Hand-over after Tuesday's visit.

The customer builds handling robots for one large electronics manufacturer, which reopens their contract every year and expects a second source for everything. They need an AC servo motor that drives a robot axis directly and bolts in where any other motor of its frame does. They want 200,000 a year.

**Fixed by their machine**
- 80 mm square flange, four 7 mm holes on a 90 mm circle, pilot 70 h7 and 3 mm high. The M6 cap screws go in from behind the flange.
- Shaft 19 h6, 35 mm long, with a 6 mm key 25 mm long and an M6 end thread 20 mm deep.
- Drive of the 220 V class: 4.8 A rated, 16.9 A peak. Encoder cable with 5 V, an RS-485 pair and a 3.6 V backup cell.

**Ratings**
- 750 W, 2.39 Nm at 3000 rpm, 8.36 Nm peak, 6000 rpm at most.
- 392 N across the shaft at mid-length and 147 N along it, with 20,000 h of bearing life at 3000 rpm.
- Rated torque without a break in 40 °C air, bolted to their dark aluminium plate, 250 x 250 x 6 mm.
- Absolute position, 17 bits a turn or finer. Turns must still be counted with the mains off.

**Room and surroundings**
- At most 120 mm behind the mounting face, and 60 mm above the shaft axis with the power plug fitted. Both connections on top.
- At most 2.6 kg, since the next axis carries it.
- The body is hosed down: IP67 with plugs fitted. The shaft passage sees only oil mist.

The axis lies flat, so nothing has to be held when power goes. A braked version may follow, and the power connection should leave room for its contacts.

We are a motor works. Two limits: we have no hand winders, and our moulding tools take one slide at most.

## Design

**What the ratings ask of 80 mm**

Power agrees with torque: 2.39 Nm x 314 rad/s = 751 W. The flange fixes the frame at 80 mm. A 76 mm stator leaves 2 mm of housing wall at the middle of each flat.

I take a rotor of 38 mm and a stack of 42 mm. Rated shear in the gap is then 2.39 Nm / (2π x 19² x 42 mm³) = 25 kPa, reasonable for a motor cooled through its flange. Peak is 88 kPa, where the iron saturates.

Length behind the mounting face is 8 for the flange, 73.5 for the housing, 7 for the rear shield and 18.5 for the encoder cover: 107 mm.

**A 2 mm wall rules out a cast housing**

A die-cast housing needs about 1.5° of draft. Over 73.5 mm that takes 1.9 mm a side, nearly the whole wall. An extrusion in 6063 has no draft, so the housing is sawn from one, bored, drilled and tapped.

Its corners are recessed to flats 52 mm wide. A 10 mm M6 head passes the 7 mm root radius with 0.3 mm to spare; a 12 mm washer does not fit.

The ends do change section, so flange and rear shield are A380 die castings with turned seats. Four M4 screws hold the flange. At peak torque each sees 8.36 Nm / 42 mm / 4 = 50 N.

**Winding without hands**

A stator punched as one ring needs a lane in each slot for the winding needle. One side of a coil has 35 mm² of room here; a 3 mm lane would cut that to about 20 mm². So I split the stator into twelve teeth, each wound in the open and then closed radially into a ring. Fifty turns of 0.71 mm wire (0.79 over the enamel) fill 70 % of the room.

Each tooth is 120 sheets of 0.35 mm M270-35A, interlocked in the die. That makes 288 million sheets a year. At 400 strokes a minute a one-row die would need 12,000 hours and a six-row die 2,000, so the production die needs six rows.

The insulator is PBT-GF30 moulded onto the stack, with 0.85 mm slot walls. A ring-shaped board joins the coils in a star. Epoxy fills the slots and carries heat to the housing.

**Ten poles and a skewed rotor**

Eight poles on twelve teeth have a winding factor of 0.866; ten have 0.933, or 8 % more torque per amp. Ten poles also cog 60 times a turn, in 6° steps, so two rotor stacks set 3° apart cancel the main part.

I estimate a flux linkage of 0.055 Wb, still to be tested:
- Torque: 1.5 x 5 x 0.055 x √2 = 0.58 Nm/A. Rated torque takes about 4.3 A with drag, against 4.8 A available.
- Voltage at 6000 rpm: 3142 rad/s x 0.055 x √3/√2 = 212 V between lines. Cold magnets give about a tenth more, some 230 V, so a 220 V drive must weaken the field there, and torque is small.

Twenty NdFeB magnets are bonded to flats on the rotor. Each 3.6 g magnet pulls outward with 0.0036 x 628² x 0.017 = 24 N at top speed. A 0.15 mm stainless sleeve holds them if a bond fails (ten loose ones load it to 12 MPa, and it yields at about 200), and leaves a 0.5 mm running gap. Brass rings at both ends lead the sleeve on and give stock for balancing.

**Shaft and bearings**

The bearings, a 6004 in front and a 6202 behind, stand 70.4 mm apart. The 392 N acts 28 mm ahead of the front one:
- Front: 392 x 98.4 / 70.4 = 548 N. With a 9.4 kN rating, (9400/548)³ million turns is about 28,000 h.
- Rear: 156 N across, and 147 N plus 83 N of preload along. The equivalent load is about 475 N; with 7.65 kN that gives about 23,000 h.

Bending in the 42CrMo4 shaft peaks at the front bearing: 392 x 28 / 785 mm³ = 14 MPa.

The rear bearing is fixed by a clamp plate and a circlip, so the shaft grows forward, away from the encoder. The front outer ring slides against a wave washer. Both bearings have non-contact seals, because rubbing ones would add heat.

The shaft is 19 h6 from its tip to the front bearing, and the lip seal runs on it. A 20 mm seal would need a track of 19.9 mm, which would take the last 4 mm of the 35. So the seal, 19 x 32 x 5, is made to order.

That leaves no shoulder for a hub. The hub is held by its own clamp or by a set screw on the key, and the manual must keep it within 31 mm of the tip, 1 mm clear of the seal boss.

**An encoder without bearings**

An encoder with its own bearings and coupling takes some 30 mm or more. Even at the 120 mm limit, the cover's floor would leave 29 mm for it, its plug and its wires.

I put a disc magnet on the shaft's tail in a brass hub, and a 21-bit angle chip 1.2 mm from it, on a board held by a moulded carrier. The board is to count turns on 30 µA from the backup cell; its counting and RS-485 circuits are not in the model yet.

**Keeping water out**

O-rings of 1.5 mm cord seal flange, shield and cover. Each sits in 1.15 mm, a squeeze of 23 %, and all lie inside the screw holes. Each socket has a moulded gasket. The threaded holes for the power socket's two screws go right through the housing wall, so its gasket runs round them too, and the screws have seals under their heads. A fluororubber lip seal keeps oil mist out at the shaft.

**Wires that let the motor open**

Four crimped leads are moulded into the power socket with their pins. They drop through a window and run down a channel in the potting. Three end in a keyed plug on the connection board, the fourth under an earth screw on the housing. None is fixed to the rear shield.

Seven thin encoder wires loop round the carrier, clipped near both ends. About 85 mm lies free, so the cover can stand beside the motor while the plug goes in. An empty chamber beside the power pins is kept for a brake.

**Made or bought**

At this volume dies and moulds pay for sheets, castings and plastics. No mould needs more than one slide. Turning is kept for shaft, encoder hub, and the seats and sealing faces of housing and castings. Bearings, O-rings, the shaft seal, magnets, screws, the power plug and the board connectors are bought.

**Order of assembly**

1. Stack, mould and wind the teeth; close the ring, solder the board, pot.
2. Screw the power socket to the empty housing. Heat the housing to 110 °C: the 76 mm bore grows 0.16 mm, twice the 0.08 mm interference. Coat the stator with retaining compound and slide it in, then connect plug and earth through the open rear.
3. Clamp the rear bearing in the shield and press it onto the finished rotor. Lower the housing over it.
4. Press on the front bearing, whose 42 mm cannot pass the 39 mm stator bore. Add flange and seal.
5. Fit hub, carrier, board and cover.

In service, four screws open the encoder, whose angle offset must be stored again after a change. The potted stator is replaced with its housing.

**Check against the brief**

- Flange 80 mm, 7 mm holes on 90 mm, pilot 69.98 x 3 mm, key 6 x 25 mm, M6 thread 20 mm deep: met.
- Shaft 35 mm long, 19 h6 over that whole length: met.
- Length 107 mm of 120: met. Height 54 mm of 60 with the power plug: met. Both sockets on top: met.
- Mass 2.2 kg of 2.6: met.
- 2.39 Nm without a break: to be tested. I estimate 105 W of loss, with the winding at 120 °C, frame at 105 °C and encoder at 90 °C. A bright plate would run about 25 °C hotter and put the encoder's plug, good for 105 °C, over its limit. It would need a larger plate or less torque. A frame at 105 °C also burns a hand at a touch, so the warning label carries the hot-surface sign, and the manual must say to let the motor cool before anyone touches it.
- 8.36 Nm peak: to be tested. The estimate at 16.9 A is 8.4 Nm, with almost no margin. If it falls short, the stack must grow into the 13 mm left.
- 6000 rpm: open. The customer must confirm that the drive weakens the field; then to be tested on low mains.
- Shaft loads and 20,000 h: met for rolling life at both bearings. Grease life at this temperature is to be tested.
- 17 bits: met in resolution, with 21 at the chip. Turn counting on the cell: open. Its circuit must be added to the board, then tested.
- IP67: to be tested with both plugs on.
- Room for brake contacts: two pins 3.5 mm apart fit the chamber of 2.7 x 7.6 mm: met.
- A second source for everything: missed. The MT6835 angle chip and the Pico-Lock connectors are each tied to one maker, so alternatives must be designed in.
- 200,000 a year: not shown. The stator sheets need the six-row die; hours for winding 2.4 million teeth and for potting must be worked out. No hand winding, one slide at most: met.

Weak spots still open: the winding has no temperature sensor, so the drive must guard it, which the customer has yet to confirm. When hot, the housing loses about 0.07 mm of its 0.08 mm grip on the stator, and retaining compound has to carry the torque: at peak 8.36 Nm / (38 mm x 10,000 mm²) = 0.02 MPa, to be proved hot. The shaft has no stop for a hub, so one that is pushed on past 32 mm rubs on the seal boss; I have to ask for hubs that stop on the shaft's tip.

design.py (build123d, millimetres) builds the pieces and their assembly, and ends with product, the parts list, where each made piece names the folder of its shop programs. Its other words: bodies: what moves as one, the first standing still; joins: how the copies of a body hold; joints: a tree, each at 0 in the pose drawn; cables: drawn only; order: each copy with the way it comes from, and how far; show: about six seconds of the product at work; stands: false if it is held, hung or bolted down; mounted: what a wall, door or bench holds; in_place: wound, tied or threaded where it sits; carries: the load of its use; yearly: how many are made in a year; spec: the ratings, loads, sizes and flows of such a product; drives: what moves each axis. Part 1 of 2:

FILE: design.py
"""750 W AC servo motor, 80 mm flange: ten poles, twelve wound teeth, absolute encoder, shaft seal, no brake.

Round pieces have z along the shaft, counted back from the face that they sit on, and y up.
Sockets, plug and labels have z square to the face that carries them. Angles count from +x, seen from behind.
"""

from functools import cache
from math import cos, pi, radians, sin, tan

from build123d import *


# Body
frame = 80
flat_w, recess_r, edge_r = 52, 7, 1.2  # the corners are recessed for the mounting screws
flange_t, housing_l, shield_t, body_l = 8, 73.5, 7, 107
screw_circle, screw_angle = 84, 60  # flange and cover screws
shield_screw_at = (-21.5, 35.5)
dowel_at, dowel_d, dowel_l, dowel_in, dowel_hole = (-16, 37.3), 2.5, 6, 3.5, 2.6
lead_in = 0.4
slip, press = 0.02, 0.02  # play and interference of fits, on the diameter
stock = 0.6  # on the machined faces of castings
cast_draft, core_draft, cast_r = 1.5, 4, 1
mould_draft = 0.5

# Front flange: IEC 60072 style face, pilot 70 h7, four holes for M6 on a 90 circle
flange_r = 7
mount_circle, mount_d = 90, 7
edge_break = 0.3  # on both mouths of the mounting holes
pilot_d, pilot_h = 70, 3
dish_d, dish_floor, seal_boss_d = 64.6, 1, 38
rib_count, rib_w, rib_top = 6, 5, -1.5
notch_w, notch_depth = 8.4, 5.4
seal_d, seal_w, seal_floor, seal_stop_d = 32, 5, 2.5, 28
flange_web, front_boss_d = 4, 48
spigot_h, spigot_wall = 4.5, 3.2
cord, groove_w, groove_depth, groove_at = 1.5, 2.15, 1.15, 1.1  # O-rings on both spigots
front_o_ring, rear_o_ring = 73, 72

# Bearings. With 392 N across, 147 N along and the 83 N preload, each lasts over 20,000 h at 3000 rpm.
front_bearing, rear_bearing = (20, 42, 12), (15, 35, 11)  # 6004 and 6202, both with non-contact seals (2RZ) and a polyurea motor grease
ring_d = {front_bearing: 27, rear_bearing: 21.4}
front_bearing_z = 4.5
wave_gap, wave_t, wave_d, wave_bore, wave_squeeze = 1.2, 0.5, 41, 34, 0.15
plate_d, plate_bore, plate_t, plate_circle, plate_angle, plate_screw_l = 51, 30, 2.5, 43, 90, 12
clamp_gap = 0.2  # the rear bearing stands proud of its boss, so that the plate bears even on the narrowest ring of ISO 492
clip_t, clip_groove_d, clip_groove_w = 1, 14.3, 1.1  # DIN 471 15 x 1

# Stator
teeth, sheet_t, sheets = 12, 0.35, 120
stator_d, stator_bore, shrink_fit = 76, 39, 0.08
stack_z, stack_l = 21.5, sheets * sheet_t
tooth_angle, tooth_w, shoe_w, shoe_back, yoke_face = 23, 6.4, 7.4, 20.4, 33.9
vee_w, vee_h, punch_r = 2.8, 0.3, 0.2  # an open V joins the yokes; its flanks let each tooth in along its own radius
interlock_d, interlock_h, tooth_interlocks = 1.2, 0.2, [(24, 0), (31, 0)]  # half-sheared pegs, which the die presses into the next sheet
bobbin_wall, bobbin_end, cheek_gap = 0.85, 1.2, 0.4  # the insulator is moulded onto the stack in one piece
cheek_root_r = 0.4  # half the wall; the first turn of wire nests in it
inner_cheek, outer_cheek, cheek_corner = (1.2, 3.4), (1.1, 5), 3.3  # thickness, and height over the stack
post_t, post_y, lead_groove_y = 2.6, (-5, 3.7), -3.8
coil_pin_d, coil_pin_l, coil_pin_at = 1, 7.5, (34.4, 2.3)
seat_h, seat_w, board_peg_d, board_peg_h, board_peg_hole = 6.6, 1.6, 1.2, 2.6, 1.4
wire_d, wire_over_enamel = 0.71, 0.79  # grade 2
coil_layers = (14, 14, 11, 7, 4)  # 50 turns in nested layers, where 53 have room
coil_gap, separator_t, separator_span, separator_over = 0.5, 0.25, (19.6, 34.8), 3
resin_skin, resin_play, resin_step_r, rim_h, rim_bore = 0.5, 0.2, 25.5, 2.3, 66.6
ring_board_d, ring_board_bore, board_t, coil_hole, pin_proud = 72, 41, 1.6, 1.25, 0.7
channel_w, channel_r, channel_step = 9.6, 33.3, 3.5  # the way of the leads, between two teeth under the window
phase_header_r, phase_header_size, phase_pitch, hood_h = 29.2, (5.8, 15.6, 6.5), 5, 3.2
phase_pin_d, phase_pin_l, phase_pin_tail, phase_hole, phase_contact_d, phase_lane = 1.2, 7.5, 2, 1.5, 1.7, 1.7
channel_angle, phase_header_angle, earth_angle = (tooth_angle + 360 * (slot - 0.5) / teeth for slot in (3, 1, 5))

# Rotor
poles, skew = 10, 3
core_flats, nib_w, nib_h = 31.3, 0.9, 0.6
core_hole_d, core_hole_circle = 2.4, 26.2
magnet_l, magnet_w, magnet_t, magnet_edge, magnet_crown_r, magnet_chamfer = 20.5, 9, 3, 1.2, 5.4, 0.3  # 0.25 of end play on each side
bond_line, glue_gap = 0.05, 0.04
rotor_d, sleeve_t = 38, 0.15  # the sleeve clears the bonded magnets by 0.15 a side
balance_d, balance_t = 37.5, 2  # a little over the magnets, so that it leads the sleeve onto them

# Shaft: 19 h6 with a DIN 6885 keyway and an M6 end thread
shaft_d, shaft_out, tip_chamfer = 19, 35, 0.8  # one diameter up to the front bearing, which passes clear over it; the seal runs on it too
key_w, key_l, keyway_w, keyway_depth, key_angle = 6, 25, 5.97, 3.5, 117  # key h9, keyway P9
end_thread, end_thread_l, end_drill_l, end_sink_d = 6, 20, 24, 7
collar_d, core_seat_d, neck_d = 25, 20, 19
knurl_pitch, knurl_depth, knurl_rise = 0.8, 0.1, 0.04  # straight knurl DIN 82 RAA, a side; only its crests grip the rotor stacks, and the seat is drawn over them
tail_d, tail_l, tail_flat, flat_start, centre_depth = 8, 4.8, 0.5, 0.5, 2.2

extruded_bore, rear_bore = 74, 75
window = (18.5, 6.5, 2)  # length, width, corner radius
ear_r, ear_w, ear_t, ear_gap = 29.8, 7, 4.2, 0.2  # what the lathe leaves of an extruded rib: the earth point
terminal_t, terminal_l, barrel_l, barrel_d, terminal_turn = 0.8, 9.5, 4.5, 3.2, 173
lock_washer = (7, 3.2, 0.5)  # DIN 137 M3, pressed flat

shield_web, rear_boss_d, rear_boss_h, lug_d = 4.5, 41, 5.9, 7
cover_pilot_d, cover_pilot_h = 73, 2.2
shield_sink_d, shield_sink_depth = 6, 3.3
inner_rib_w, inner_rib_top, low_lug_top = 2.4, 1.5, -1.5
board_tap_l, board_drill_l, peg_drill_l = 5, 6.5, 1.4

# Encoder
hub_d, hub_bore_l, hub_chamfer, hub_lift = 15, 5.2, 0.3, 0.5
set_screw_d, set_screw_l, set_screw_z = 2.5, 4, 3.1
target_d, target_t = 10, 2.5
carrier_d, carrier_h, carrier_wall, post_d = 50, 10.5, 1.6, 5.6
gate_flat = 0.6  # a flat on the carrier's wall keeps the gate's scar clear of the shield's recess
board_circle, board_angle, board_hole, peg_at, peg_d, peg_h, peg_hole = 43, 30, 2.7, 22, 2, 1.3, 2.2
sensor_size = (5, 4.4, 1.1)
header_at, header_size, harness_pitch = (-13, 0), (6.1, 14.25, 2), 1.5
loop_r, clip_slot, clip_wall, clip_w = 30, 1.8, 1.2, 3  # the harness lies round the carrier, gripped near both ends
carrier_clip_angle, carrier_clip_z, cover_clip_angle, cover_clip_h = 245, 3, 45, 4.5

# Encoder cover
cover_wall, cover_back, cover_edge_r = 1.5, 2.5, 0.6  # walls
cover_bore, cover_floor_r, rebate_d, cover_boss_d, pad_size, pocket_gaps = 73.3, 1.2, 77.2, 8, (3.6, 4), (15, 8)
cover_notch_w, cover_notch_depth, cover_notch_r = 7, 4.7, 3
band_h, band_depth, band_wrap = 10, 0.4, 7
band_end, band_slant, band_land = 17, 3.6, 2
grooves, groove_h = 4, 1

# Power socket and plug
power_at = (-3.5, 67.5)  # to the left of the shaft, behind the mounting face
power_l, power_w, wing_w, waist_l, power_base_h = 30.5, 21.5, 14, 19.5, 3.5
shroud_l, shroud_w, shroud_h, thin_wall = 19.5, 9.5, 4.5, 0.85
flutes, flute_pitch, waist_flute_y = 6, 2, 8.7
divider_x, outer_ribs, inner_ribs, rib_out = 5.6, (0.5, 4.2, 7.6), (-7, -3.5, 0, 2.6), 1.3
power_pins = {"W": 3.5, "U": 0, "V": -3.5, "PE": -7}
power_pin = dict(d=1.5, out=7.4, barrel_d=2, barrel_h=2.8, bore=1.1, bore_h=2.2)  # its crimp barrel lies in the plastic
barrier_h, lead_grip = 0.8, 0.8  # with these, creepage from pin to pin is 3.6 on the mating side and 3.7 underneath
power_insert_x, power_screw_at, latch_at = 13, (-5, 7), (-12.3, 4.8)
socket_sink_d, socket_sink_depth, socket_screw_hole = 4.2, 1.6, 2.2
socket_pilot_h, seal_t, seal_room, seal_land, seal_groove = 1.5, 1.6, 1.2, 1.3, 1.75
power_seal, power_groove, screw_land = (0.8, 1.35), (1.05, 1.1), 0.8  # width and height
plug_w, plug_h, plug_taper = 23, 10.5, 0.15
ledge_l, ledge_out, ledge_h = 16, 0.6, 2.6
nose_x, nose_h, nose_d, nose_tip_d, nose_l, nose_bore, nose_bend = 4, 5.3, 10.4, 6.4, 8.5, 5.2, 7.5
boot_l, plug_notch = 3, (2.6, 0.6)
pin_room, fork_cavity, fork_floor = 0.3, (1.9, 3.2, 5), 1.5  # the plug's contacts float, so that each finds its pin
fork_t, fork_w, fork_span, fork_squeeze, fork_lip = 0.3, 1.5, 2.6, 0.1, 0.7  # each leaf presses with about 2 N

# Encoder socket
signal_at = (7, 101.8)
signal_l, signal_w, signal_base_h, signal_seat = 22, 10.2, 2.8, 39.7
shell_l, shell_w, shell_h, shell_key = 11, 7.6, 2.2, 2
signal_pins = [(k, 1 if k % 2 else -1) for k in range(-3, 4)]
signal_pin, signal_pin_z = dict(d=0.8, out=3.6, collar_d=1.3, collar_h=0.4, tail=4.4), 0.9
signal_insert_at, signal_screw_at, signal_pocket_d = (-8.4, 1.4), (-8.4, -2.6), 3.4
signal_window, window_depth, forming_pilot, forming_depth = (9, 4.4, 1), 5.5, 1.35, 4.2
signal_step, insert_boss_h, insert_d, insert_l = 1.4, 0.6, 2.6, 3
standing_screw_l, standing_screw_out = 8, 6  # one screw of the encoder plug stands in its insert

# Leads: supply, inner phase and encoder wires
lead_d, phase_d, signal_d = 1.8, 1.4, 0.6

# Labels, left blank but for the warning, whose print is drawn as a shallow relief
film_t, print_t = 0.2, 0.05
warning_size, warning_z = (25.5, 13), 14.8
rating_size, rating_z = (56, 35), 45

# Stations behind the mounting face
shield_z = flange_t + housing_l
shield_back = shield_z + shield_t
cover_l = body_l - shield_back
stack_end = stack_z + stack_l
ring_board_z = stack_end + seat_h
ring_board_back = ring_board_z + board_t
resin_z = ring_board_back + resin_skin
ear_top = shield_z - spigot_h - ear_gap
ear_z = ear_top - ear_t
collar_z = front_bearing_z + front_bearing[2]
core_z, core_end = stack_z - balance_t, stack_end + balance_t
rear_bearing_z = shield_z - rear_boss_h - clamp_gap
clip_z = rear_bearing_z + rear_bearing[2]
plate_screw_z = rear_bearing_z - plate_t + plate_screw_l
hub_z = shield_back + hub_lift
encoder_board_z = shield_back + carrier_h
sleeve_bore = rotor_d - 2 * sleeve_t

# Radii and half widths of a wound tooth
coil_span, coil_core = (shoe_back + bobbin_wall, yoke_face - bobbin_wall), tooth_w / 2 + bobbin_wall
coil_build = wire_over_enamel * (1 + (len(coil_layers) - 1) * cos(pi / 6)) + 0.03
magnet_foot = core_flats / 2 + bond_line

# Screws: head diameter, head height, key
cap_heads = {2.5: (4.5, 2.5, 2), 3: (5.5, 3, 2.5), 4: (7, 4, 3)}
pan_heads = {1.6: (3.2, 1.3), 2: (4, 1.6), 3: (5.6, 2.4)}
clearance = {1.6: 1.8, 2: 2.4, 2.5: 2.9, 3: 3.4, 4: 4.5}
pitch = {1.6: 0.35, 2: 0.4, 2.5: 0.45, 3: 0.5, 4: 0.7, 6: 1}
flange_tap_l, flange_drill_l, shield_tap_l, shield_drill_l = 11, 14, 8, 10

UP = (Align.CENTER, Align.CENTER, Align.MIN)
DOWN = (Align.CENTER, Align.CENTER, Align.MAX)


def slope(angle):
    return tan(radians(angle))


def polar(r, angle):
    return r * cos(radians(angle)), r * sin(radians(angle))


def circle_of(d, count, start):
    return [polar(d / 2, start + 360 * k / count) for k in range(count)]


def pinwheel(x, y):
    return [(x, y), (-y, x), (-x, -y), (y, -x)]


def both(x, y):
    return [(x, y), (-x, -y)]


body_screws = circle_of(screw_circle, 4, screw_angle)
shield_screws = pinwheel(*shield_screw_at)
mount_holes = circle_of(mount_circle, 4, 45)
plate_screws = circle_of(plate_circle, 3, plate_angle)
board_screws = circle_of(board_circle, 3, board_angle)
tooth_angles = [tooth_angle + 360 * k / teeth for k in range(teeth)]
socket_screws = [(power_at[0] + x, power_at[1] - y) for x, y in both(*power_screw_at)]
coil_pins = [(coil_pin_at[0], side * coil_pin_at[1]) for side in (-1, 1)]  # start and finish of the winding
coil_pin_places = [(x, y, ring_board_back + pin_proud - coil_pin_l - stack_z) for x, y in coil_pins]
phase_pins = {name: (0, (k - 1) * phase_pitch) for k, name in enumerate("WVU")}
phase_contacts = {name: Location(phase_pins[name], 90 * k) for k, name in enumerate("WUV")}  # each flag points to the lane of its lead
phase_lead_z = phase_header_size[2] + hood_h / 2
core_holes, core_interlocks = (circle_of(core_hole_circle, poles // 2, start) for start in (0, 360 / poles))
earth_at = polar(ear_r, earth_angle)
PHASE_HEADER = Rot(0, 0, phase_header_angle) * Pos(phase_header_r, 0)
power_pin_places = [(x, 0, 0) for x in power_pins.values()]
power_contact_places = [(x, 0, fork_floor + fork_cavity[2]) for x in power_pins.values()]
power_insert_places = [(x, y, power_base_h) for x, y in both(power_insert_x, 0)]
signal_insert_places = [(x, y, signal_base_h + insert_boss_h) for x, y in both(*signal_insert_at)]
signal_pin_places = [(x, y, signal_pin_z) for x, y in signal_pins]


def outline(*corners, plane=Plane.XY):
    """A face through (x, y) or (x, y, radius)."""
    if sum(a[0] * b[1] - b[0] * a[1] for a, b in zip(corners, corners[1:] + corners[:1])) < 0:
        corners = corners[::-1]
    with BuildSketch() as sketch:
        Polygon(*[c[:2] for c in corners], align=None)
        for radius in {c[2] for c in corners if c[2:]}:
            points = sketch.vertices()
            fillet([points.sort_by_distance(c[:2])[0] for c in corners if c[2:] == (radius,)], radius)
    return plane * sketch.face()


def half_section(*corners):
    """A face through (r, z), to be revolved about z."""
    return outline(*corners, plane=Plane.XZ)


def drilled(d, depth, thread=None, thread_l=0):
    """The room of a blind hole from z = 0 along +z, with its drill point and its thread."""
    mouth = [(thread / 2, 0), (thread / 2, thread_l), (d / 2, thread_l)] if thread else [(d / 2, 0)]
    with BuildPart() as room:
        revolve(half_section((0, 0), *mouth, (d / 2, depth), (0, depth + d / 2 * slope(20))), Axis.Z)
    return room.part


def body_outline(inset=0):
    """The section of housing, shield and cover: a square with recessed corners."""
    a, b = frame / 2 - inset, flat_w / 2 - inset
    edge = max(edge_r - inset, 0.8)
    quarter = [(a, b, edge), (b, b, recess_r + inset), (b, a, edge)]
    return outline(*[(*pinwheel(x, y)[k], r) for k in range(4) for x, y, r in quarter])


def spigot_waste(d, root, way):
    """What the lathe takes round a spigot: its O-ring groove, its lead-in and the face at its root."""
    r, far = d / 2 - slip / 2, frame
    rows = [(far, 0), (r, 0), (r, groove_at), (d / 2 - groove_depth, groove_at), (d / 2 - groove_depth, groove_at + groove_w),
            (r, groove_at + groove_w), (r, spigot_h - lead_in), (r - lead_in, spigot_h), (d / 2 - 2 * spigot_wall, spigot_h),
            (d / 2 - 2 * spigot_wall, spigot_h + 1), (far, spigot_h + 1)]
    return half_section(*[(x, root + way * z) for x, z in rows])


# ---------------------------------------------------------------- body


def rib_pocket(inner, outer, rib, depth):
    """The room between two radial ribs, about +x, drafted and rounded."""
    half = 180 / rib_count
    apex = rib / 2 / sin(radians(half))
    with BuildPart() as pocket:
        with BuildSketch() as plan:
            Polygon((apex, 0), (apex + frame, -frame * slope(half)), (apex + frame, frame * slope(half)), align=None)
            Circle(outer, mode=Mode.INTERSECT)
            Circle(inner, mode=Mode.SUBTRACT)
            fillet([v for v in plan.vertices() if abs(v.Y) > 1], 1.5 * cast_r)
        extrude(amount=depth, taper=core_draft + 1)
        fillet(pocket.edges().group_by(Axis.Z)[-1], cast_r)
    return pocket.part


def head_notch():
    """The room of a flange screw's head, open toward +y."""
    with BuildPart() as notch:
        with BuildSketch(Plane.XY.offset(notch_depth)):
            with Locations((0, notch_w / 2)):
                SlotOverall(2 * notch_w, notch_w, rotation=90)
        extrude(amount=-notch_depth - stock, taper=-core_draft)
        fillet(notch.edges().group_by(Axis.Z)[-1], cast_r / 2)
    return notch.part


@cache
def flange_casting():
    back, nose = flange_t + stock, -pilot_h - stock
    spigot_end, boss_end = back + spigot_h, collar_z + stock
    lean, seat_floor = slope(core_draft), front_bearing_z - wave_gap
    with BuildPart() as casting:
        with BuildSketch(Plane.XY.offset(back)):
            RectangleRounded(frame, frame, flange_r)
        extrude(amount=-back - stock, taper=cast_draft)
        # pilot, spigot and bearing boss
        pilot_r, spigot_r, spigot_in = pilot_d / 2 + stock, stator_d / 2 + stock, stator_d / 2 - spigot_wall
        revolve(half_section((0, nose), (pilot_r, nose), (pilot_r + pilot_h * lean, -stock), (spigot_r + spigot_h * lean, back),
                             (spigot_r, spigot_end), (0, spigot_end)), Axis.Z)
        revolve(half_section((front_boss_d / 2, boss_end), (front_boss_d / 2 + (boss_end - flange_web) * lean, flange_web, cast_r),
                             (spigot_in - (boss_end - flange_web) * lean, flange_web, cast_r), (spigot_in, boss_end)), Axis.Z, mode=Mode.SUBTRACT)
        revolve(half_section((0, spigot_end), (front_boss_d / 2 + (boss_end - spigot_end) * lean, spigot_end), (front_boss_d / 2, boss_end), (0, boss_end)), Axis.Z)
        # dish round the seal boss, with six pockets between its ribs
        sink = (rib_top - nose) * lean
        revolve(half_section((seal_boss_d / 2, nose), (dish_d / 2, nose), (dish_d / 2 - sink, rib_top), (seal_boss_d / 2 + sink, rib_top)), Axis.Z, mode=Mode.SUBTRACT)
        with Locations((0, 0, rib_top)), PolarLocations(0, rib_count):
            add(rib_pocket(seal_boss_d / 2 + sink + 0.1, dish_d / 2 - sink - 0.1, rib_w, dish_floor - rib_top), mode=Mode.SUBTRACT)
        # cored seal and bearing seats
        seal_r, stop_r, seat_r = seal_d / 2 - stock, seal_stop_d / 2 - stock, front_bearing[1] / 2 - stock
        revolve(half_section((0, nose), (seal_r + 0.25, nose), (seal_r - 0.15, seal_floor - stock, cast_r), (stop_r, seal_floor - stock), (stop_r - 0.1, seal_floor + 0.5),
                             (stop_r, seat_floor + stock), (seat_r - 0.25, seat_floor + stock, cast_r), (seat_r + 0.35, boss_end), (0, boss_end)), Axis.Z, mode=Mode.SUBTRACT)
        # notches for the screw heads, cored mounting holes
        with Locations(*[Location((x, y), 90 * k) for k, (x, y) in enumerate(body_screws)]):
            add(head_notch(), mode=Mode.SUBTRACT)
        with Locations(*[(x, y, -stock) for x, y in mount_holes]):
            Cone(mount_d / 2 - 0.25, mount_d / 2 - 0.75, back + stock, align=UP, mode=Mode.SUBTRACT)
    return casting.part


def make_front_flange():
    seat_r, seat_floor = (front_bearing[1] + slip) / 2, front_bearing_z - wave_gap
    pilot_r = (pilot_d - slip) / 2
    with BuildPart() as flange:
        add(flange_casting())
        # mounting face, pilot and seal seat
        revolve(half_section((frame, 0), (pilot_r, 0), (pilot_r, lead_in - pilot_h), (pilot_r - lead_in, -pilot_h), (seal_d / 2 + lead_in, -pilot_h),
                             (seal_d / 2, lead_in - pilot_h), (seal_d / 2, seal_floor), (seal_stop_d / 2, seal_floor), (seal_stop_d / 2, seat_floor),
                             (0, seat_floor), (0, -2 * pilot_h), (frame, -2 * pilot_h)), Axis.Z, mode=Mode.SUBTRACT)
        # spigot and bearing seat
        revolve(spigot_waste(stator_d, flange_t, 1), Axis.Z, mode=Mode.SUBTRACT)
        revolve(half_section((0, seat_floor), (seat_r, seat_floor), (seat_r, collar_z - lead_in), (seat_r + lead_in, collar_z), (front_boss_d / 2 + 1, collar_z),
                             (front_boss_d / 2 + 1, collar_z + 1), (0, collar_z + 1)), Axis.Z, mode=Mode.SUBTRACT)
        with Locations(*[(x, y, flange_t) for x, y in mount_holes], *[Location((x, y, 0), (180, 0, 0)) for x, y in mount_holes]):
            CounterSinkHole(mount_d / 2, mount_d / 2 + edge_break, flange_t, counter_sink_angle=90)
        with Locations(*body_screws):
            Hole(clearance[4] / 2)
        with Locations(Location((*dowel_at, flange_t), (180, 0, 0))):
            add(drilled(dowel_hole, dowel_in), mode=Mode.SUBTRACT)
    return flange.part


def housing_bore():
    """The hollow of the extrusion, with the rib for the earth screw."""
    with BuildSketch() as hollow:
        Circle(extruded_bore / 2)
        with Locations(Rot(0, 0, earth_angle) * Pos(ear_r + ear_w, 0)):
            SlotCenterToCenter(2 * ear_w, ear_w, mode=Mode.SUBTRACT)
        fillet(hollow.vertices().filter_by(lambda v: abs(Vector(v).length - extruded_bore / 2) < 1e-3 and v.X < 0), cast_r)
    return hollow.face()


def make_housing():
    shoulder, front, back = stack_end - flange_t, ear_z - flange_t, ear_top - flange_t
    with BuildPart() as housing:
        extrude(body_outline(), amount=housing_l)
        extrude(housing_bore(), amount=housing_l, dir=(0, 0, 1), mode=Mode.SUBTRACT)
        # stator seat with its shoulder, and the register of the shield; between them the rib stays, as the earth point
        revolve(half_section((0, 0), (stator_d / 2 + lead_in, 0), (stator_d / 2, 2 * lead_in), (stator_d / 2, shoulder), (rear_bore / 2, shoulder),
                             (rear_bore / 2, front), (0, front)), Axis.Z, mode=Mode.SUBTRACT)
        revolve(half_section((0, back), (rear_bore / 2, back), (rear_bore / 2, housing_l - 2 * lead_in), (rear_bore / 2 + lead_in, housing_l), (0, housing_l)), Axis.Z, mode=Mode.SUBTRACT)
        with Locations(earth_at):
            Hole(3 / 2)
        with Locations(*body_screws):
            add(drilled(4 - pitch[4], flange_drill_l, 4, flange_tap_l), mode=Mode.SUBTRACT)
        with Locations(*[Location((x, y, housing_l), (180, 0, 0)) for x, y in shield_screws]):
            add(drilled(3 - pitch[3], shield_drill_l, 3, shield_tap_l), mode=Mode.SUBTRACT)
        with Locations(dowel_at, Location((*dowel_at, housing_l), (180, 0, 0))):
            add(drilled(dowel_d - press, dowel_in + 1), mode=Mode.SUBTRACT)
        # lead window and tapped holes under the power socket
        with BuildSketch(Plane.XZ.offset(-frame / 2)):
            with Locations((power_at[0], power_at[1] - flange_t)):
                RectangleRounded(*window)
            with Locations(*[(x, z - flange_t) for x, z in socket_screws]):
                Circle(2 / 2)
        extrude(amount=frame / 8, mode=Mode.SUBTRACT)
    return housing.part


@cache
def shield_casting():
    nose, boss_nose, back = -spigot_h - stock, -rear_boss_h - stock, shield_t + stock
    lean, top = slope(core_draft), back + cover_pilot_h
    with BuildPart() as casting:
        extrude(Pos(0, 0, -stock) * body_outline(), amount=back + stock, taper=cast_draft)
        # spigot and cover pilot
        spigot_r, pilot_r, spigot_in = rear_bore / 2 + stock, cover_pilot_d / 2 + stock, rear_bore / 2 - spigot_wall
        revolve(half_section((0, nose), (spigot_r, nose), (spigot_r + spigot_h * lean, -stock), (pilot_r + cover_pilot_h * lean, back), (pilot_r, top), (0, top)), Axis.Z)
        # ribbed hollow, bearing boss and screw lugs
        sink, root = (inner_rib_top - nose) * lean, shield_web + cast_r
        revolve(half_section((rear_boss_d / 2, nose), (spigot_in, nose), (spigot_in - sink, inner_rib_top, cast_r / 2), (rear_boss_d / 2 + sink, inner_rib_top, cast_r / 2)), Axis.Z, mode=Mode.SUBTRACT)
        with Locations((0, 0, inner_rib_top)), PolarLocations(0, rib_count):
            add(rib_pocket(rear_boss_d / 2 + sink + 0.6, spigot_in - sink - 0.6, inner_rib_w, shield_web - inner_rib_top), mode=Mode.SUBTRACT)
        with Locations((0, 0, nose)):
            Cone(rear_boss_d / 2 - (nose - boss_nose) * lean, rear_boss_d / 2, nose - boss_nose, align=DOWN)
        for places, d, start in ((plate_screws, lug_d - 0.5, boss_nose), (board_screws, lug_d - 0.5, low_lug_top)):
            with Locations(*[(x, y, start) for x, y in places]):
                Cone(d / 2, d / 2 + (root - start) * lean, root - start, align=UP)
        # cored bearing seat
        seat_r, stop_r, recess, floor = rear_bearing[1] / 2 - stock, plate_bore / 2 - stock, carrier_d / 2 - stock, clip_z - shield_z - stock
        revolve(half_section((0, boss_nose), (seat_r + 0.35, boss_nose), (seat_r - 0.25, floor, cast_r), (stop_r, floor), (stop_r - 0.15, floor + 2), (stop_r, back),
                             (recess - 0.15, back, cast_r), (recess, top), (0, top)), Axis.Z, mode=Mode.SUBTRACT)
    return casting.part


def make_rear_shield():
    seat_r, floor, top = (rear_bearing[1] + slip / 2) / 2, clip_z - shield_z, shield_t + cover_pilot_h
    pilot_r, recess_r = cover_pilot_d / 2, carrier_d / 2 + 0.1
    with BuildPart() as shield:
        add(shield_casting())
        # spigot and bearing seat
        revolve(spigot_waste(rear_bore, 0, -1), Axis.Z, mode=Mode.SUBTRACT)
        revolve(half_section((0, -rear_boss_h - 1), (frame, -rear_boss_h - 1), (frame, -rear_boss_h), (seat_r + lead_in, -rear_boss_h), (seat_r, lead_in - rear_boss_h), (seat_r, floor),
                             (plate_bore / 2, floor), (plate_bore / 2, top), (0, top)), Axis.Z, mode=Mode.SUBTRACT)
        # sealing face, cover pilot and carrier recess
        revolve(half_section((frame, shield_t), (pilot_r, shield_t), (pilot_r, top - lead_in), (pilot_r - lead_in, top), (recess_r + lead_in, top), (recess_r, top - lead_in),
                             (recess_r, shield_t), (0, shield_t), (0, top + 1), (frame, top + 1)), Axis.Z, mode=Mode.SUBTRACT)
        for places, depth in ((shield_screws, shield_sink_depth), (plate_screws, shield_back - plate_screw_z)):
            with Locations(*[(x, y, shield_t) for x, y in places]):
                CounterBoreHole(clearance[3] / 2, shield_sink_d / 2, depth)
        for places, d in ((body_screws, 3), ([dowel_at], dowel_hole)):
            with Locations(*places):
                Hole(d / 2)
        for places, hole in ((board_screws, (2.5 - pitch[2.5], board_drill_l, 2.5, board_tap_l)), ([(peg_at, 0)], (peg_hole, peg_drill_l))):
            with Locations(*[Location((x, y, shield_t), (180, 0, 0)) for x, y in places]):
                add(drilled(*hole), mode=Mode.SUBTRACT)
    return shield.part


def notch_outline(grow=0):
    """The four screw notches of the cover, open to the side and to the corner recess."""
    x, y = (v - cover_notch_w / 2 - grow for v in body_screws[0])
    return [Rot(0, 0, 90 * k) * outline((x, y, cover_notch_r + grow), (frame / 2 - recess_r, y), (frame / 2 - recess_r, frame), (x, frame)) for k in range(4)]


def band_outline(inset=0, start=-frame):
    """The label recess, whose right end slants."""
    h = band_h / 2 - inset
    reach = band_slant * h / band_h
    return outline((start, -h), (band_end - inset - reach, -h), (band_end - inset + reach, h), (start, h))


def cover_pockets():
    """What is cored out between the cover's round inner wall and its outside."""
    depth, seat = cover_l - cover_back, cover_l - cover_notch_depth
    with BuildPart() as pockets:
        with BuildSketch():
            add(body_outline(cover_wall))
            Circle(cover_bore / 2 + cover_wall, mode=Mode.SUBTRACT)
            with Locations(*body_screws):
                Circle(cover_boss_d / 2, mode=Mode.SUBTRACT)
            for turn in range(0, 180, 45):
                Rectangle(2 * frame, pocket_gaps[turn % 2], rotation=turn, mode=Mode.SUBTRACT)
        extrude(amount=depth, taper=1.5 * mould_draft)
        for face in notch_outline(cover_wall):
            extrude(Pos(0, 0, seat - cover_wall) * face, amount=depth, taper=-2 * mould_draft, mode=Mode.SUBTRACT)
        with Locations((frame / 4, frame / 2, depth / 2)):
            Box(frame / 4 + cover_boss_d, frame / 5, depth, align=UP, mode=Mode.SUBTRACT)  # under the encoder socket
    return pockets.part


@cache
def cover_room():
    """The bore of the cover, with the rebate for its O-ring."""
    depth = cover_l - cover_back
    with BuildPart() as room:
        Cone(cover_bore / 2, cover_bore / 2 - depth * slope(2 * mould_draft), depth, align=UP)
        fillet(room.edges().group_by(Axis.Z)[-1], cover_floor_r)
        Cylinder(rebate_d / 2, groove_depth, align=UP)
        add(cover_pockets())
        # pad under the left screw of the encoder socket
        with BuildSketch(Plane.XY.offset(depth / 2)):
            with Locations((signal_at[0] + signal_screw_at[0], cover_bore / 2)):
                RectangleRounded(*pad_size, 0.8)
        extrude(amount=depth, taper=-2 * mould_draft, mode=Mode.SUBTRACT)
        # clip that takes the pull of the harness off the pins
        with BuildSketch(Plane.XY.offset(depth - cover_clip_h)):
            with Locations(*[Rot(0, 0, cover_clip_angle) * Pos(loop_r + side * (clip_slot + clip_wall) / 2, 0) for side in (-1, 1)]):
                RectangleRounded(clip_wall, clip_w, 0.5)
        extrude(amount=cover_clip_h, taper=-mould_draft, mode=Mode.SUBTRACT)
    return room.part


def socket_seat(height):
    """The flat, the window and the pilot holes that take the encoder socket."""
    top = Plane(origin=(signal_at[0], signal_seat, signal_at[1] - shield_back), x_dir=(1, 0, 0), z_dir=(0, 1, 0))
    with BuildPart() as seat:
        with BuildSketch(top):
            with Locations((0, -1)):
                RectangleRounded(signal_l + 0.4, signal_w + 2.4, 1.2)
        extrude(amount=height)
        with BuildSketch(top):
            RectangleRounded(*signal_window)
        extrude(amount=-window_depth, taper=mould_draft)
        with Locations(top), Locations(*both(*signal_screw_at)):
            Cone(forming_pilot / 2 - 0.03, forming_pilot / 2, forming_depth, align=DOWN)
        with Locations(top), Locations(both(*signal_insert_at)[1]):
            Cone(clearance[1.6] / 2, clearance[1.6] / 2 + 0.1, forming_depth, align=DOWN)  # cores the thick corner
    return seat.part


def make_encoder_cover():
    seat = cover_l - cover_notch_depth
    with BuildPart() as cover:
        extrude(body_outline(), amount=cover_l, taper=mould_draft)
        fillet(cover.edges().group_by(Axis.Z)[-1], cover_edge_r)
        add(cover_room(), mode=Mode.SUBTRACT)
        for face in notch_outline():
            extrude(Pos(0, 0, seat) * face, amount=cover_notch_depth, taper=-2 * mould_draft, mode=Mode.SUBTRACT)
        with Locations(*body_screws):
            Cone(clearance[3] / 2 + seat * slope(mould_draft), clearance[3] / 2, seat, align=UP, mode=Mode.SUBTRACT)
        # label recess and four grooves; both run round onto the sides
        with BuildSketch(Plane.XY.offset(cover_l - band_wrap)):
            add(band_outline())
            for k in range(grooves):
                y = (band_h - groove_h) * (k / (grooves - 1) - 0.5)
                start, lean = band_end + band_land + y * band_slant / band_h, groove_h / 2 * band_slant / band_h
                add(outline((start - lean, y - groove_h / 2), (frame, y - groove_h / 2), (frame, y + groove_h / 2), (start + lean, y + groove_h / 2)))
        cut = extrude(amount=band_wrap, mode=Mode.PRIVATE)
        kept = extrude(outline(*pinwheel(frame / 2 - band_depth, frame / 2 - band_depth)), amount=cover_l - band_depth, taper=mould_draft, mode=Mode.PRIVATE)
        add(cut - kept, mode=Mode.SUBTRACT)
        add(socket_seat(1), mode=Mode.SUBTRACT)
    return cover.part


# ---------------------------------------------------------------- stator


def vee(side):
    """The corners of the ridge (side 1) or groove (side -1) on a tooth's joint face, from the inside outward."""
    turn, start = Rot(0, 0, side * 180 / teeth), yoke_face / cos(pi / teeth)
    return [tuple((turn * Pos(start + x, y)).position)[:2] for x, y in ((0, 0), (vee_w / 2, vee_h), (vee_w, 0), (2 * vee_w, 0))]


@cache
def tooth_outline():
    shoe_front = stator_bore / 2 - 2
    with BuildSketch() as tooth:
        add(outline((shoe_front, -shoe_w / 2), (shoe_back, -shoe_w / 2, punch_r), (shoe_back, -tooth_w / 2, punch_r), (yoke_face, -tooth_w / 2, punch_r), *vee(-1), *vee(1)[::-1],
                    (yoke_face, tooth_w / 2, punch_r), (shoe_back, tooth_w / 2, punch_r), (shoe_back, shoe_w / 2, punch_r), (shoe_front, shoe_w / 2)))
        Circle((stator_d + shrink_fit) / 2, mode=Mode.INTERSECT)
        Circle(stator_bore / 2, mode=Mode.SUBTRACT)
    return tooth.face()


def lamination(face, interlocks, last):
    """A sheet with half-sheared pegs; the last of a stack is pierced there, so that the die parts the stacks."""
    with BuildPart() as sheet:
        extrude(face, amount=sheet_t, dir=(0, 0, 1))
        with Locations(*interlocks):
            Cylinder(interlock_d / 2, sheet_t if last else interlock_h, align=UP, mode=Mode.SUBTRACT)
        if not last:
            with Locations(*[(x, y, sheet_t) for x, y in interlocks]):
                Cylinder(interlock_d / 2, interlock_h, align=UP)
    return sheet.part


def make_stator_lamination():
    return lamination(tooth_outline(), tooth_interlocks, last=False)


def make_stator_end_lamination():
    return lamination(tooth_outline(), tooth_interlocks, last=True)


@cache
def tooth_stack():
    """The room that a tooth's sheets take."""
    with BuildPart() as stack:
        extrude(tooth_outline(), amount=stack_l, dir=(0, 0, 1))
    return stack.part


def slot_half_w(x, gap):
    """How far a tooth's parts reach sideways at x, if they keep that gap to the next tooth's."""
    return x * tan(pi / teeth) - gap / 2 / cos(pi / teeth)


def side_view(x0, x1, z0, z1):
    return half_section((x0, z0), (x1, z0), (x1, z1), (x0, z1))


@cache
def cheek_roots():
    """The spool along the stack, where its thin slot walls meet the drafted cheeks in a radius."""
    (inner, outer), lean, rise = coil_span, slope(mould_draft), coil_core + 2 * cheek_root_r
    half = [(inner - bobbin_wall / 2, rise), (inner - rise * lean, rise), (inner - coil_core * lean, coil_core, cheek_root_r),
            (outer + coil_core * lean, coil_core, cheek_root_r), (outer + rise * lean, rise), (outer + bobbin_wall / 2, rise)]
    with BuildPart() as roots:
        extrude(outline(*half, *[(x, -y, *radius) for x, y, *radius in half[::-1]]), amount=stack_l, dir=(0, 0, 1))
    return roots.part


@cache
def bobbin_body():
    """The outside of a tooth's insulator: a spool, with a post for two pins and a seat and peg for the board."""
    (inner, outer), reach, top = coil_span, 1.5 * tooth_w, stack_l + outer_cheek[1]
    with BuildPart() as body:
        extrude(side_view(inner - inner_cheek[0], inner, -inner_cheek[1], stack_l + inner_cheek[1]), amount=reach, taper=mould_draft, both=True)
        extrude(side_view(outer, outer + outer_cheek[0], -outer_cheek[1], top), amount=reach, taper=mould_draft, both=True)
        for y in post_y:
            extrude(side_view(outer, outer + post_t, stack_l - 1, top), amount=abs(y), dir=(0, y, 0), taper=mould_draft)
        # the cheeks end at the middle of the slot, and lose their corners
        plan = [(x, slot_half_w(x, cheek_gap)) for x in (stator_bore / 2, frame / 2)]
        extrude(outline(*plan, *[(x, -y) for x, y in plan[::-1]]), amount=frame, both=True, mode=Mode.INTERSECT)
        wide, high, c = slot_half_w(outer, cheek_gap), stack_l / 2 + outer_cheek[1], cheek_corner
        corner = [(wide + 1, high - c - 1), (wide - c - 1, high + 1)]
        half = [*corner, *[(-y, z) for y, z in corner[::-1]]]
        extrude(outline(*[(y, stack_l / 2 + z) for y, z in half], *[(-y, stack_l / 2 - z) for y, z in half], plane=Plane.YZ), amount=frame, mode=Mode.INTERSECT)
        with BuildSketch(Plane.YZ.offset(inner - bobbin_wall / 2)):
            with Locations((0, stack_l / 2)):
                RectangleRounded(2 * coil_core, stack_l + 2 * bobbin_end, bobbin_end)
        extrude(amount=outer - inner + bobbin_wall)
        add(cheek_roots())
        with Locations((coil_pin_at[0], 0, top - 0.5)):
            Box(post_t - 0.4, seat_w, seat_h - outer_cheek[1] + 0.5, align=UP)
        peg = half_section((0, 0), (board_peg_d / 2, 0), (board_peg_d / 2 - 0.02, board_peg_h - 0.6), (board_peg_d / 4, board_peg_h), (0, board_peg_h))
        with Locations((coil_pin_at[0], 0, stack_l + seat_h)):
            add(revolve(peg, Axis.Z, mode=Mode.PRIVATE))
    return body.part


def lead_groove():
    """The groove in the outer cheek, in which the start of the wire passes under the layers."""
    with BuildPart() as groove:
        with BuildSketch(Plane.XY.offset(stack_l + bobbin_end + lead_in)):
            with Locations((coil_span[1], lead_groove_y)):
                SlotOverall(2 * wire_d, wire_over_enamel)
        extrude(amount=seat_h, taper=-mould_draft)
    return groove.part


def make_tooth_insulator():
    with BuildPart() as insulator:
        add(bobbin_body())
        add([tooth_stack(), lead_groove()], mode=Mode.SUBTRACT)
        with Locations(*coil_pin_places):
            add(make_coil_pin(), mode=Mode.SUBTRACT)
    return insulator.part


@cache
def coil_body(into_cheeks=0, play=0):
    """The outside of a winding, which gains layers toward the yoke, with its two ends wrapped round their pins."""
    full = (coil_core + coil_build - slot_half_w(0, coil_gap)) / tan(pi / teeth)
    wrap_z, wrap_r = stack_l + outer_cheek[1] - into_cheeks, coil_pin_d / 2 + wire_d + play
    with BuildPart() as body:
        for x in (coil_span[0] - into_cheeks, full, coil_span[1] + into_cheeks):
            build = min(slot_half_w(x, coil_gap) - coil_core, coil_build) + play
            with BuildSketch(Plane.YZ.offset(x)):
                with Locations((0, stack_l / 2)):
                    RectangleRounded(2 * (coil_core + build), stack_l + 2 * (bobbin_end + build), bobbin_end + build)
        loft(ruled=True)
        with Locations(*[(x, y, wrap_z) for x, y in coil_pins]):
            Cylinder(wrap_r, 2 * wire_d + into_cheeks + play, align=UP)
        # the start comes up the groove in the cheek, the finish off the top layer
        for pin, riser in zip(coil_pins, ((coil_span[1] + wire_d / 3, lead_groove_y), (coil_span[1] - wire_d, coil_pin_at[1]))):
            with BuildSketch(Plane.XY.offset(wrap_z)):
                SlotCenterPoint((Vector(pin) + riser) / 2, pin, wire_d + 2 * play)
            extrude(amount=wire_d + into_cheeks + play)
            with Locations((*riser, wrap_z)):
                Cylinder(wire_d / 2 + play, coil_build - wire_d, align=DOWN)
    return body.part


def make_coil():
    with BuildPart() as coil:
        add(coil_body())
        with BuildSketch(Plane.YZ):
            with Locations((0, stack_l / 2)):
                RectangleRounded(2 * coil_core, stack_l + 2 * bobbin_end, bobbin_end)
        extrude(amount=frame / 2, mode=Mode.SUBTRACT)
        add(cheek_roots(), mode=Mode.SUBTRACT)
        with Locations(*coil_pins):
            Hole(coil_pin_d / 2)
    return coil.part


def make_coil_pin():
    return make_round(coil_pin_d, coil_pin_l, 0.3)


def make_phase_separator():
    with BuildPart() as strip:
        with BuildSketch():
            RectangleRounded(separator_span[1] - separator_span[0], stack_l + 2 * separator_over, 0.5)
        extrude(amount=separator_t)
    return strip.part


SEPARATOR = Pos(sum(separator_span) / 2, separator_t / 2, stack_l / 2) * Rot(90, 0, 0)
slot_angles = [a + 180 / teeth for a in tooth_angles]


def make_potting():
    """Resin, drawn in under vacuum, in the slots, round the coil ends and over the board. Its mould leaves the way of the leads free, and a keyway for the housing's earth point."""
    board, back, rim = (z - stack_z for z in (ring_board_z, resin_z, ring_board_back + rim_h))
    nose, front = collar_z + resin_skin - stack_z, -outer_cheek[1] - resin_skin
    inner, slot_r, seat_r, outer = stator_bore / 2 + resin_play, yoke_face / cos(pi / teeth) + resin_play, (stator_d + shrink_fit) / 2, extruded_bore / 2 - 1.5 * resin_play
    with BuildPart() as tooth:
        add([tooth_stack(), bobbin_body(), coil_body(resin_play, slip)])
        with Locations(*coil_pin_places):
            Cylinder(coil_pin_d / 2, coil_pin_l, align=UP)
    with BuildPart() as resin:
        revolve(half_section((inner, nose), (resin_step_r, nose), (resin_step_r + nose - front, front), (seat_r - lead_in, front), (seat_r, front + lead_in), (seat_r, 0), (slot_r, 0), (slot_r, stack_l),
                             (outer, stack_l), (outer, rim), (rim_bore / 2, rim), (rim_bore / 2 - resin_play, back), (inner, back)), Axis.Z)
        extrude(Pos(0, 0, board) * ring_board_outline(), amount=board_t, dir=(0, 0, 1), mode=Mode.SUBTRACT)
        with PolarLocations(0, teeth, tooth_angle):
            add(tooth.part, mode=Mode.SUBTRACT)
        with PolarLocations(0, teeth, slot_angles[0]), Locations(SEPARATOR):
            add(make_phase_separator(), mode=Mode.SUBTRACT)
        with Locations(Pos(0, 0, board + board_t) * PHASE_HEADER):
            Box(*phase_header_size, align=UP, mode=Mode.SUBTRACT)
            with Locations(*phase_pins.values()):
                Cylinder(phase_hole / 2, board_t + resin_skin, align=DOWN, mode=Mode.SUBTRACT)
        channel = half_section((outer + 1, stack_l + 1), (slot_r + resin_play, stack_l + 1), (slot_r + resin_play, stack_l + channel_step), (channel_r, board - resin_play), (channel_r, back),
                               (rim_bore / 2 - 1, back), (rim_bore / 2 - 1, rim + 1), (outer + 1, rim + 1))
        extrude(Rot(0, 0, channel_angle) * channel, amount=channel_w / 2, both=True, mode=Mode.SUBTRACT)
        mouth = side_view(coil_span[1] + post_t + resin_play, frame / 2, stack_l + 1, board - resin_skin)
        extrude(Rot(0, 0, channel_angle) * mouth, amount=channel_w, both=True, mode=Mode.SUBTRACT)
        half = ear_w / 2 + resin_play
        keyway = outline((-half, back), (half, back), (half, rim - 1), (half + 2, rim + 1), (-half - 2, rim + 1), (-half, rim - 1), plane=Plane.YZ)
        extrude(Rot(0, 0, earth_angle) * keyway, amount=frame / 2, mode=Mode.SUBTRACT)
    return resin.part


@cache
def ring_board_outline():
    with BuildSketch() as board:
        Circle(ring_board_d / 2)
        Circle(ring_board_bore / 2, mode=Mode.SUBTRACT)
        with Locations(Rot(0, 0, channel_angle) * Pos(channel_r - resin_skin, 0)):
            Rectangle(channel_w, channel_w + 2 * resin_skin, align=(Align.MIN, Align.CENTER), mode=Mode.SUBTRACT)
        fillet(board.vertices().filter_by(lambda v: ring_board_bore / 2 + 1 < Vector(v).length < ring_board_d / 2 - 1), 1)
    return board.face()


def make_connection_board():
    with BuildPart() as board:
        extrude(ring_board_outline(), amount=board_t, dir=(0, 0, 1))
        with PolarLocations(0, teeth, tooth_angle):
            with Locations(*coil_pins):
                Hole(coil_hole / 2)
            with Locations((coil_pin_at[0], 0)):
                Hole(board_peg_hole / 2)
        with Locations(PHASE_HEADER), Locations(*phase_pins.values()):
            Hole(phase_hole / 2)
    return board.part


def phase_plug_nose(grow=0):
    """The part of the phase plug that enters its header, keyed by one bevelled corner."""
    a, b = (size / 2 - 0.7 + grow for size in phase_header_size[:2])
    with BuildPart() as nose:
        extrude(outline((-a, -b), (a, -b), (a, b - 1.5), (a - 1.5, b), (-a, b), plane=Plane.XY.offset(1.5)), amount=phase_header_size[2] - 1.5)
    return nose.part


def make_phase_header():
    with BuildPart() as header:
        Box(*phase_header_size, align=UP)
        add(phase_plug_nose(), mode=Mode.SUBTRACT)
        chamfer(header.faces().sort_by(Axis.Z)[-1].inner_wires()[0].edges(), lead_in)
        with Locations(*phase_pins.values()):
            Hole((phase_pin_d - press / 2) / 2)
    return header.part


def make_phase_contact():  # a socket for the header's pin, with the lead's crimp on a flag
    with BuildPart() as contact:
        with Locations((0, 0, 1.5)):
            Cylinder(phase_contact_d / 2, phase_lead_z - 1.5, align=UP)
            Cylinder(phase_pin_d / 2, phase_header_size[2] - 1.5, align=UP, mode=Mode.SUBTRACT)
        with BuildSketch(Plane.XY.offset(phase_lead_z)):
            SlotCenterPoint((phase_lane / 2, 0), (0, 0), phase_contact_d)
        extrude(amount=phase_contact_d / 2, both=True)
    return contact.part


def make_phase_plug():  # its leads leave the hood toward +y
    depth, width, height = phase_header_size
    with BuildPart() as plug:
        add(phase_plug_nose(press / 2))
        with Locations((0, 0, height)):
            Box(depth, width, hood_h, align=UP)
        fillet(plug.edges().group_by(Axis.Z)[-1], 0.5)
        with Locations(*phase_contacts.values()):
            add(make_phase_contact(), mode=Mode.SUBTRACT)
            Cylinder(phase_contact_d / 2, height, align=UP, mode=Mode.SUBTRACT)
        with Locations(*[Location((contact * Pos(phase_lane, 0, phase_lead_z)).position, (-90, 0, 0)) for contact in phase_contacts.values()]):
            Cylinder(phase_d / 2, width, align=UP, mode=Mode.SUBTRACT)
    return plug.part


# ---------------------------------------------------------------- rotor


def shaft_profile(over=0, under=0):
    """(r, z) from the tip to the collar, and from there to the tail; over is left on the ground diameters, and under is what the rotor seat lacks until it is knurled."""
    r, front, rear = (d / 2 + over for d in (shaft_d - 0.01, front_bearing[0] + 0.01, rear_bearing[0] + 0.01))
    seat, tail, end = (core_seat_d + 3 * press) / 2 - under, (tail_d - slip) / 2, hub_z + tail_l
    drive_end = [(r - tip_chamfer, -shaft_out), (r, tip_chamfer - shaft_out), (r, front_bearing_z - 1), (front, front_bearing_z - lead_in),
                 (front, collar_z), (collar_d / 2, collar_z)]
    encoder_end = [(collar_d / 2, core_z), (seat, core_z), (seat, core_end), (neck_d / 2, core_end + 1.5), (neck_d / 2, rear_bearing_z),
                   (rear, rear_bearing_z), (rear, hub_z - lead_in), (rear - lead_in, hub_z), (tail, hub_z), (tail, end - lead_in), (tail - lead_in, end)]
    return drive_end, encoder_end


def make_shaft():
    end, (drive_end, encoder_end) = hub_z + tail_l, shaft_profile()
    with BuildPart() as shaft:
        revolve(half_section((0, -shaft_out), *drive_end, *encoder_end, (0, end)), Axis.Z)
        revolve(half_section((clip_groove_d / 2, clip_z), (collar_d, clip_z), (collar_d, clip_z + clip_groove_w), (clip_groove_d / 2, clip_z + clip_groove_w)), Axis.Z, mode=Mode.SUBTRACT)
        with Locations((0, 0, -shaft_out)):
            add(drilled(end_thread - pitch[end_thread], end_drill_l, end_thread, end_thread_l), mode=Mode.SUBTRACT)
            Cone(end_sink_d / 2, 0, end_sink_d / 2, align=UP, mode=Mode.SUBTRACT)
        with Locations(Location((0, 0, end), (180, 0, 0))):
            Cone(centre_depth * slope(30), 0, centre_depth, align=UP, mode=Mode.SUBTRACT)  # centre hole
        # keyway, open at the tip, and the flat for the encoder hub's set screw
        with BuildSketch(Plane.YZ.offset(shaft_d / 2 - keyway_depth)):
            with Locations((0, -shaft_out)):
                SlotOverall(2 * key_l, keyway_w, rotation=90)
        extrude(amount=keyway_depth, mode=Mode.SUBTRACT)
        with Locations((tail_d - tail_flat, 0, hub_z + flat_start)):
            Box(tail_d, tail_d, tail_l, align=UP, mode=Mode.SUBTRACT)
    return shaft.part


def make_key():  # DIN 6885 form AB, one end round
    with BuildPart() as key:
        with BuildSketch(Plane.YZ):
            SlotOverall(2 * key_l, key_w, rotation=90)
            Rectangle(2 * key_w, key_l, align=(Align.CENTER, Align.MIN), mode=Mode.INTERSECT)
        extrude(amount=key_w)
        chamfer(key.edges().group_by(Axis.X)[-1], 0.3)
    return key.part

def core_corners():
    """Ten flats for the magnets, with a nib between each two."""
    flat, corners = core_flats / 2, []
    foot = flat / cos(pi / poles) - nib_w / 2 * tan(pi / poles)
    for k in range(poles):
        turn = Rot(0, 0, 360 * (k + 0.5) / poles)
        for x, y in ((foot, -nib_w / 2), (foot + nib_h, -nib_w / 2), (foot + nib_h, nib_w / 2), (foot, nib_w / 2)):
            corners.append((*tuple((turn * Pos(x, y)).position)[:2], punch_r))
    return corners


@cache
def core_outline():
    with BuildSketch() as core:
        add(outline(*core_corners()))
        Circle(core_seat_d / 2, mode=Mode.SUBTRACT)
        with Locations(*core_holes):
            Circle(core_hole_d / 2, mode=Mode.SUBTRACT)
    return core.face()


def make_rotor_lamination():
    return lamination(core_outline(), core_interlocks, last=False)


def make_rotor_end_lamination():
    return lamination(core_outline(), core_interlocks, last=True)


def make_magnet():  # thins toward its edges against cogging
    rise = magnet_crown_r - (magnet_crown_r**2 - magnet_w**2 / 4) ** 0.5
    r, end, c = magnet_foot + magnet_t, magnet_l / 2, magnet_chamfer
    with BuildPart() as magnet:
        with BuildSketch():
            with BuildLine():
                Polyline((magnet_edge, magnet_w / 2), (0, magnet_w / 2), (0, -magnet_w / 2), (magnet_edge, -magnet_w / 2))
                ThreePointArc((magnet_edge, -magnet_w / 2), (magnet_edge + rise, 0), (magnet_edge, magnet_w / 2))
            make_face()
        extrude(amount=end, both=True)
        crown = half_section((0, -end), (c - r, -end), (-r, c - end), (-r, end - c), (c - r, end), (0, end))
        revolve(Pos(-magnet_foot, 0) * crown, Axis((-magnet_foot, 0, 0), (0, 0, 1)), mode=Mode.INTERSECT)
    return magnet.part


def make_ring(d, bore, length):
    with BuildPart() as ring:
        with BuildSketch():
            Circle(d / 2)
            Circle(bore / 2, mode=Mode.SUBTRACT)
        extrude(amount=length)
    return ring.part


def make_magnet_sleeve():
    return make_ring(rotor_d, sleeve_bore, core_end - core_z)


def make_balance_ring():
    return make_ring(balance_d, core_seat_d, balance_t)


def make_bearing_plate():
    with BuildPart() as plate:
        add(make_ring(plate_d, plate_bore, plate_t))
        with Locations(*plate_screws):
            Hole(3 / 2)
    return plate.part


# ---------------------------------------------------------------- encoder


def make_encoder_hub():
    bore, pocket, length, c = tail_d / 2, (target_d + glue_gap) / 2, hub_bore_l + target_t, hub_chamfer
    with BuildPart() as hub:
        revolve(half_section((bore + c, 0), (hub_d / 2, 0), (hub_d / 2, length - c), (hub_d / 2 - c, length), (pocket + c, length), (pocket, length - c),
                             (pocket, hub_bore_l), (bore, hub_bore_l), (bore, c)), Axis.Z)
        with BuildSketch(Plane.YZ):
            with Locations((0, set_screw_z)):
                Circle(set_screw_d / 2)
        extrude(amount=hub_d, mode=Mode.SUBTRACT)
    return hub.part


def flatted_drum(foot_r, top_r):
    """The outside or the inside of the carrier's wall, which runs straight past the gate."""
    with BuildPart() as drum:
        Cone(foot_r, top_r, carrier_h, align=UP)
        flat = half_section((foot_r - gate_flat, 0), (carrier_d, 0), (carrier_d, carrier_h), (top_r - gate_flat, carrier_h))
        extrude(flat, amount=carrier_d / 2, both=True, mode=Mode.SUBTRACT)
    return drum.part


def make_encoder_carrier():
    draft = 2 * mould_draft
    lean, inner = carrier_h * slope(draft), carrier_d / 2 - carrier_wall
    with BuildPart() as carrier:
        add(flatted_drum(carrier_d / 2, carrier_d / 2 - lean))
        add(flatted_drum(inner - lean, inner), mode=Mode.SUBTRACT)
        with Locations(*board_screws):
            Cone(post_d / 2 + lean, post_d / 2, carrier_h, align=UP)
            Cone(clearance[2.5] / 2, clearance[2.5] / 2 + lean / 2, carrier_h, align=UP, mode=Mode.SUBTRACT)
        with Locations(*both(peg_at, 0)):
            Cone(peg_d * 0.75 + lean, peg_d * 0.75, carrier_h, align=UP)
        # clip that takes the pull of the harness off its plug
        root, tip, floor = carrier_d / 2 - carrier_wall / 2, carrier_d / 2 + clip_slot, carrier_clip_z + clip_wall
        hook = half_section((root, carrier_clip_z), (tip + clip_wall, carrier_clip_z), (tip + clip_wall - lean / 2, carrier_h), (tip + lead_in, carrier_h),
                            (tip - lean / 2, carrier_h - 1), (tip - lean, floor), (root, floor))
        extrude(Rot(0, 0, carrier_clip_angle) * hook, amount=clip_w / 2, both=True)
        # two pegs centre the board, one clocks the carrier on the shield
        with Locations(*[(x, y, carrier_h) for x, y in both(peg_at, 0)], Location((peg_at, 0, 0), (180, 0, 0))):
            revolve_peg = half_section((0, 0), (peg_d / 2, 0), (peg_d / 2 - 0.02, peg_h - 0.3), (peg_d / 2 - 0.3, peg_h), (0, peg_h))
            add(revolve(revolve_peg, Axis.Z, mode=Mode.PRIVATE))
    return carrier.part


def make_encoder_board():
    with BuildPart() as board:
        with BuildSketch():
            Circle(carrier_d / 2)
            with Locations(*board_screws):
                Circle(board_hole / 2, mode=Mode.SUBTRACT)
            with Locations(*both(peg_at, 0)):
                Circle(peg_hole / 2, mode=Mode.SUBTRACT)
        extrude(amount=board_t)
    return board.part


def make_angle_sensor():  # TSSOP-16
    with BuildPart() as sensor:
        Box(sensor_size[1], sensor_size[0], sensor_size[2], align=DOWN)
        with GridLocations(sensor_size[1] + 0.9, 0.65, 2, 8):
            Box(1.1, 0.25, 0.3, align=DOWN)
    return sensor.part


def make_header():  # Molex Pico-Lock, side entry, with its mouth toward -x
    depth, width, height = header_size
    with BuildPart() as header:
        Box(depth, width, height, align=UP)
        with Locations((-1.2, 0, 0.25)):
            Box(depth, width - 2, height - 0.55, align=UP, mode=Mode.SUBTRACT)
        with Locations((-1.2, 0, height - 0.3)):
            Box(depth, 2, 0.3, align=UP, mode=Mode.SUBTRACT)
    return header.part


def make_harness_plug():  # Molex Pico-Lock, with its key and the grips of its two latches
    depth, width, height = header_size
    with BuildPart() as plug:
        with Locations((-1.2, 0, 0.25)):
            Box(depth, width - 2 + press, height - 0.55 + press, align=UP)
        with Locations((-1.2, 0, height - 0.3)):
            Box(depth, 1.9, 0.25, align=UP)
        with Locations((-depth / 2 - 0.7, 0, 0.2)):
            Box(1, width, height - 0.2, align=UP)
    return plug.part


# ---------------------------------------------------------------- sockets and plug


def cross_outline(width, inset=0, r=1):
    """The plan of the power socket and of its plug."""
    a, b, c, d = (size / 2 - inset for size in (power_l, wing_w, waist_l, width))
    right = [(c, -d, 1.5 * r), (c + 0.6, -b, r), (a, -b, r), (a, b, r), (c + 0.6, b, r), (c, d, 1.5 * r)]
    return outline(*right, *[(-x, -y, radius) for x, y, radius in right])


def frame_outline(size, outer, inner):
    """A band round a window, from inner to outer beyond its edge."""
    length, width, r = size
    with BuildSketch() as band:
        RectangleRounded(length + 2 * outer, width + 2 * outer, r + outer)
        RectangleRounded(length + 2 * inner, width + 2 * inner, max(r + inner, 0.2), mode=Mode.SUBTRACT)
    return band.face()


def seal_outline(inner, outer):
    """A band round the window and both screws of the power socket, from inner to outer beyond their land."""
    (x, y), r = power_screw_at, socket_screw_hole / 2 + screw_land
    a, b = window[0] / 2 - r, window[1] / 2 - r + screw_land
    with BuildSketch() as band:
        for grow, mode in ((outer, Mode.ADD), (inner, Mode.SUBTRACT)):
            add(offset(outline((x, y), (-a, b), (-a, -b), (-x, -y), (a, -b), (a, b)), r + grow, mode=Mode.PRIVATE), mode=mode)
    return band.face()
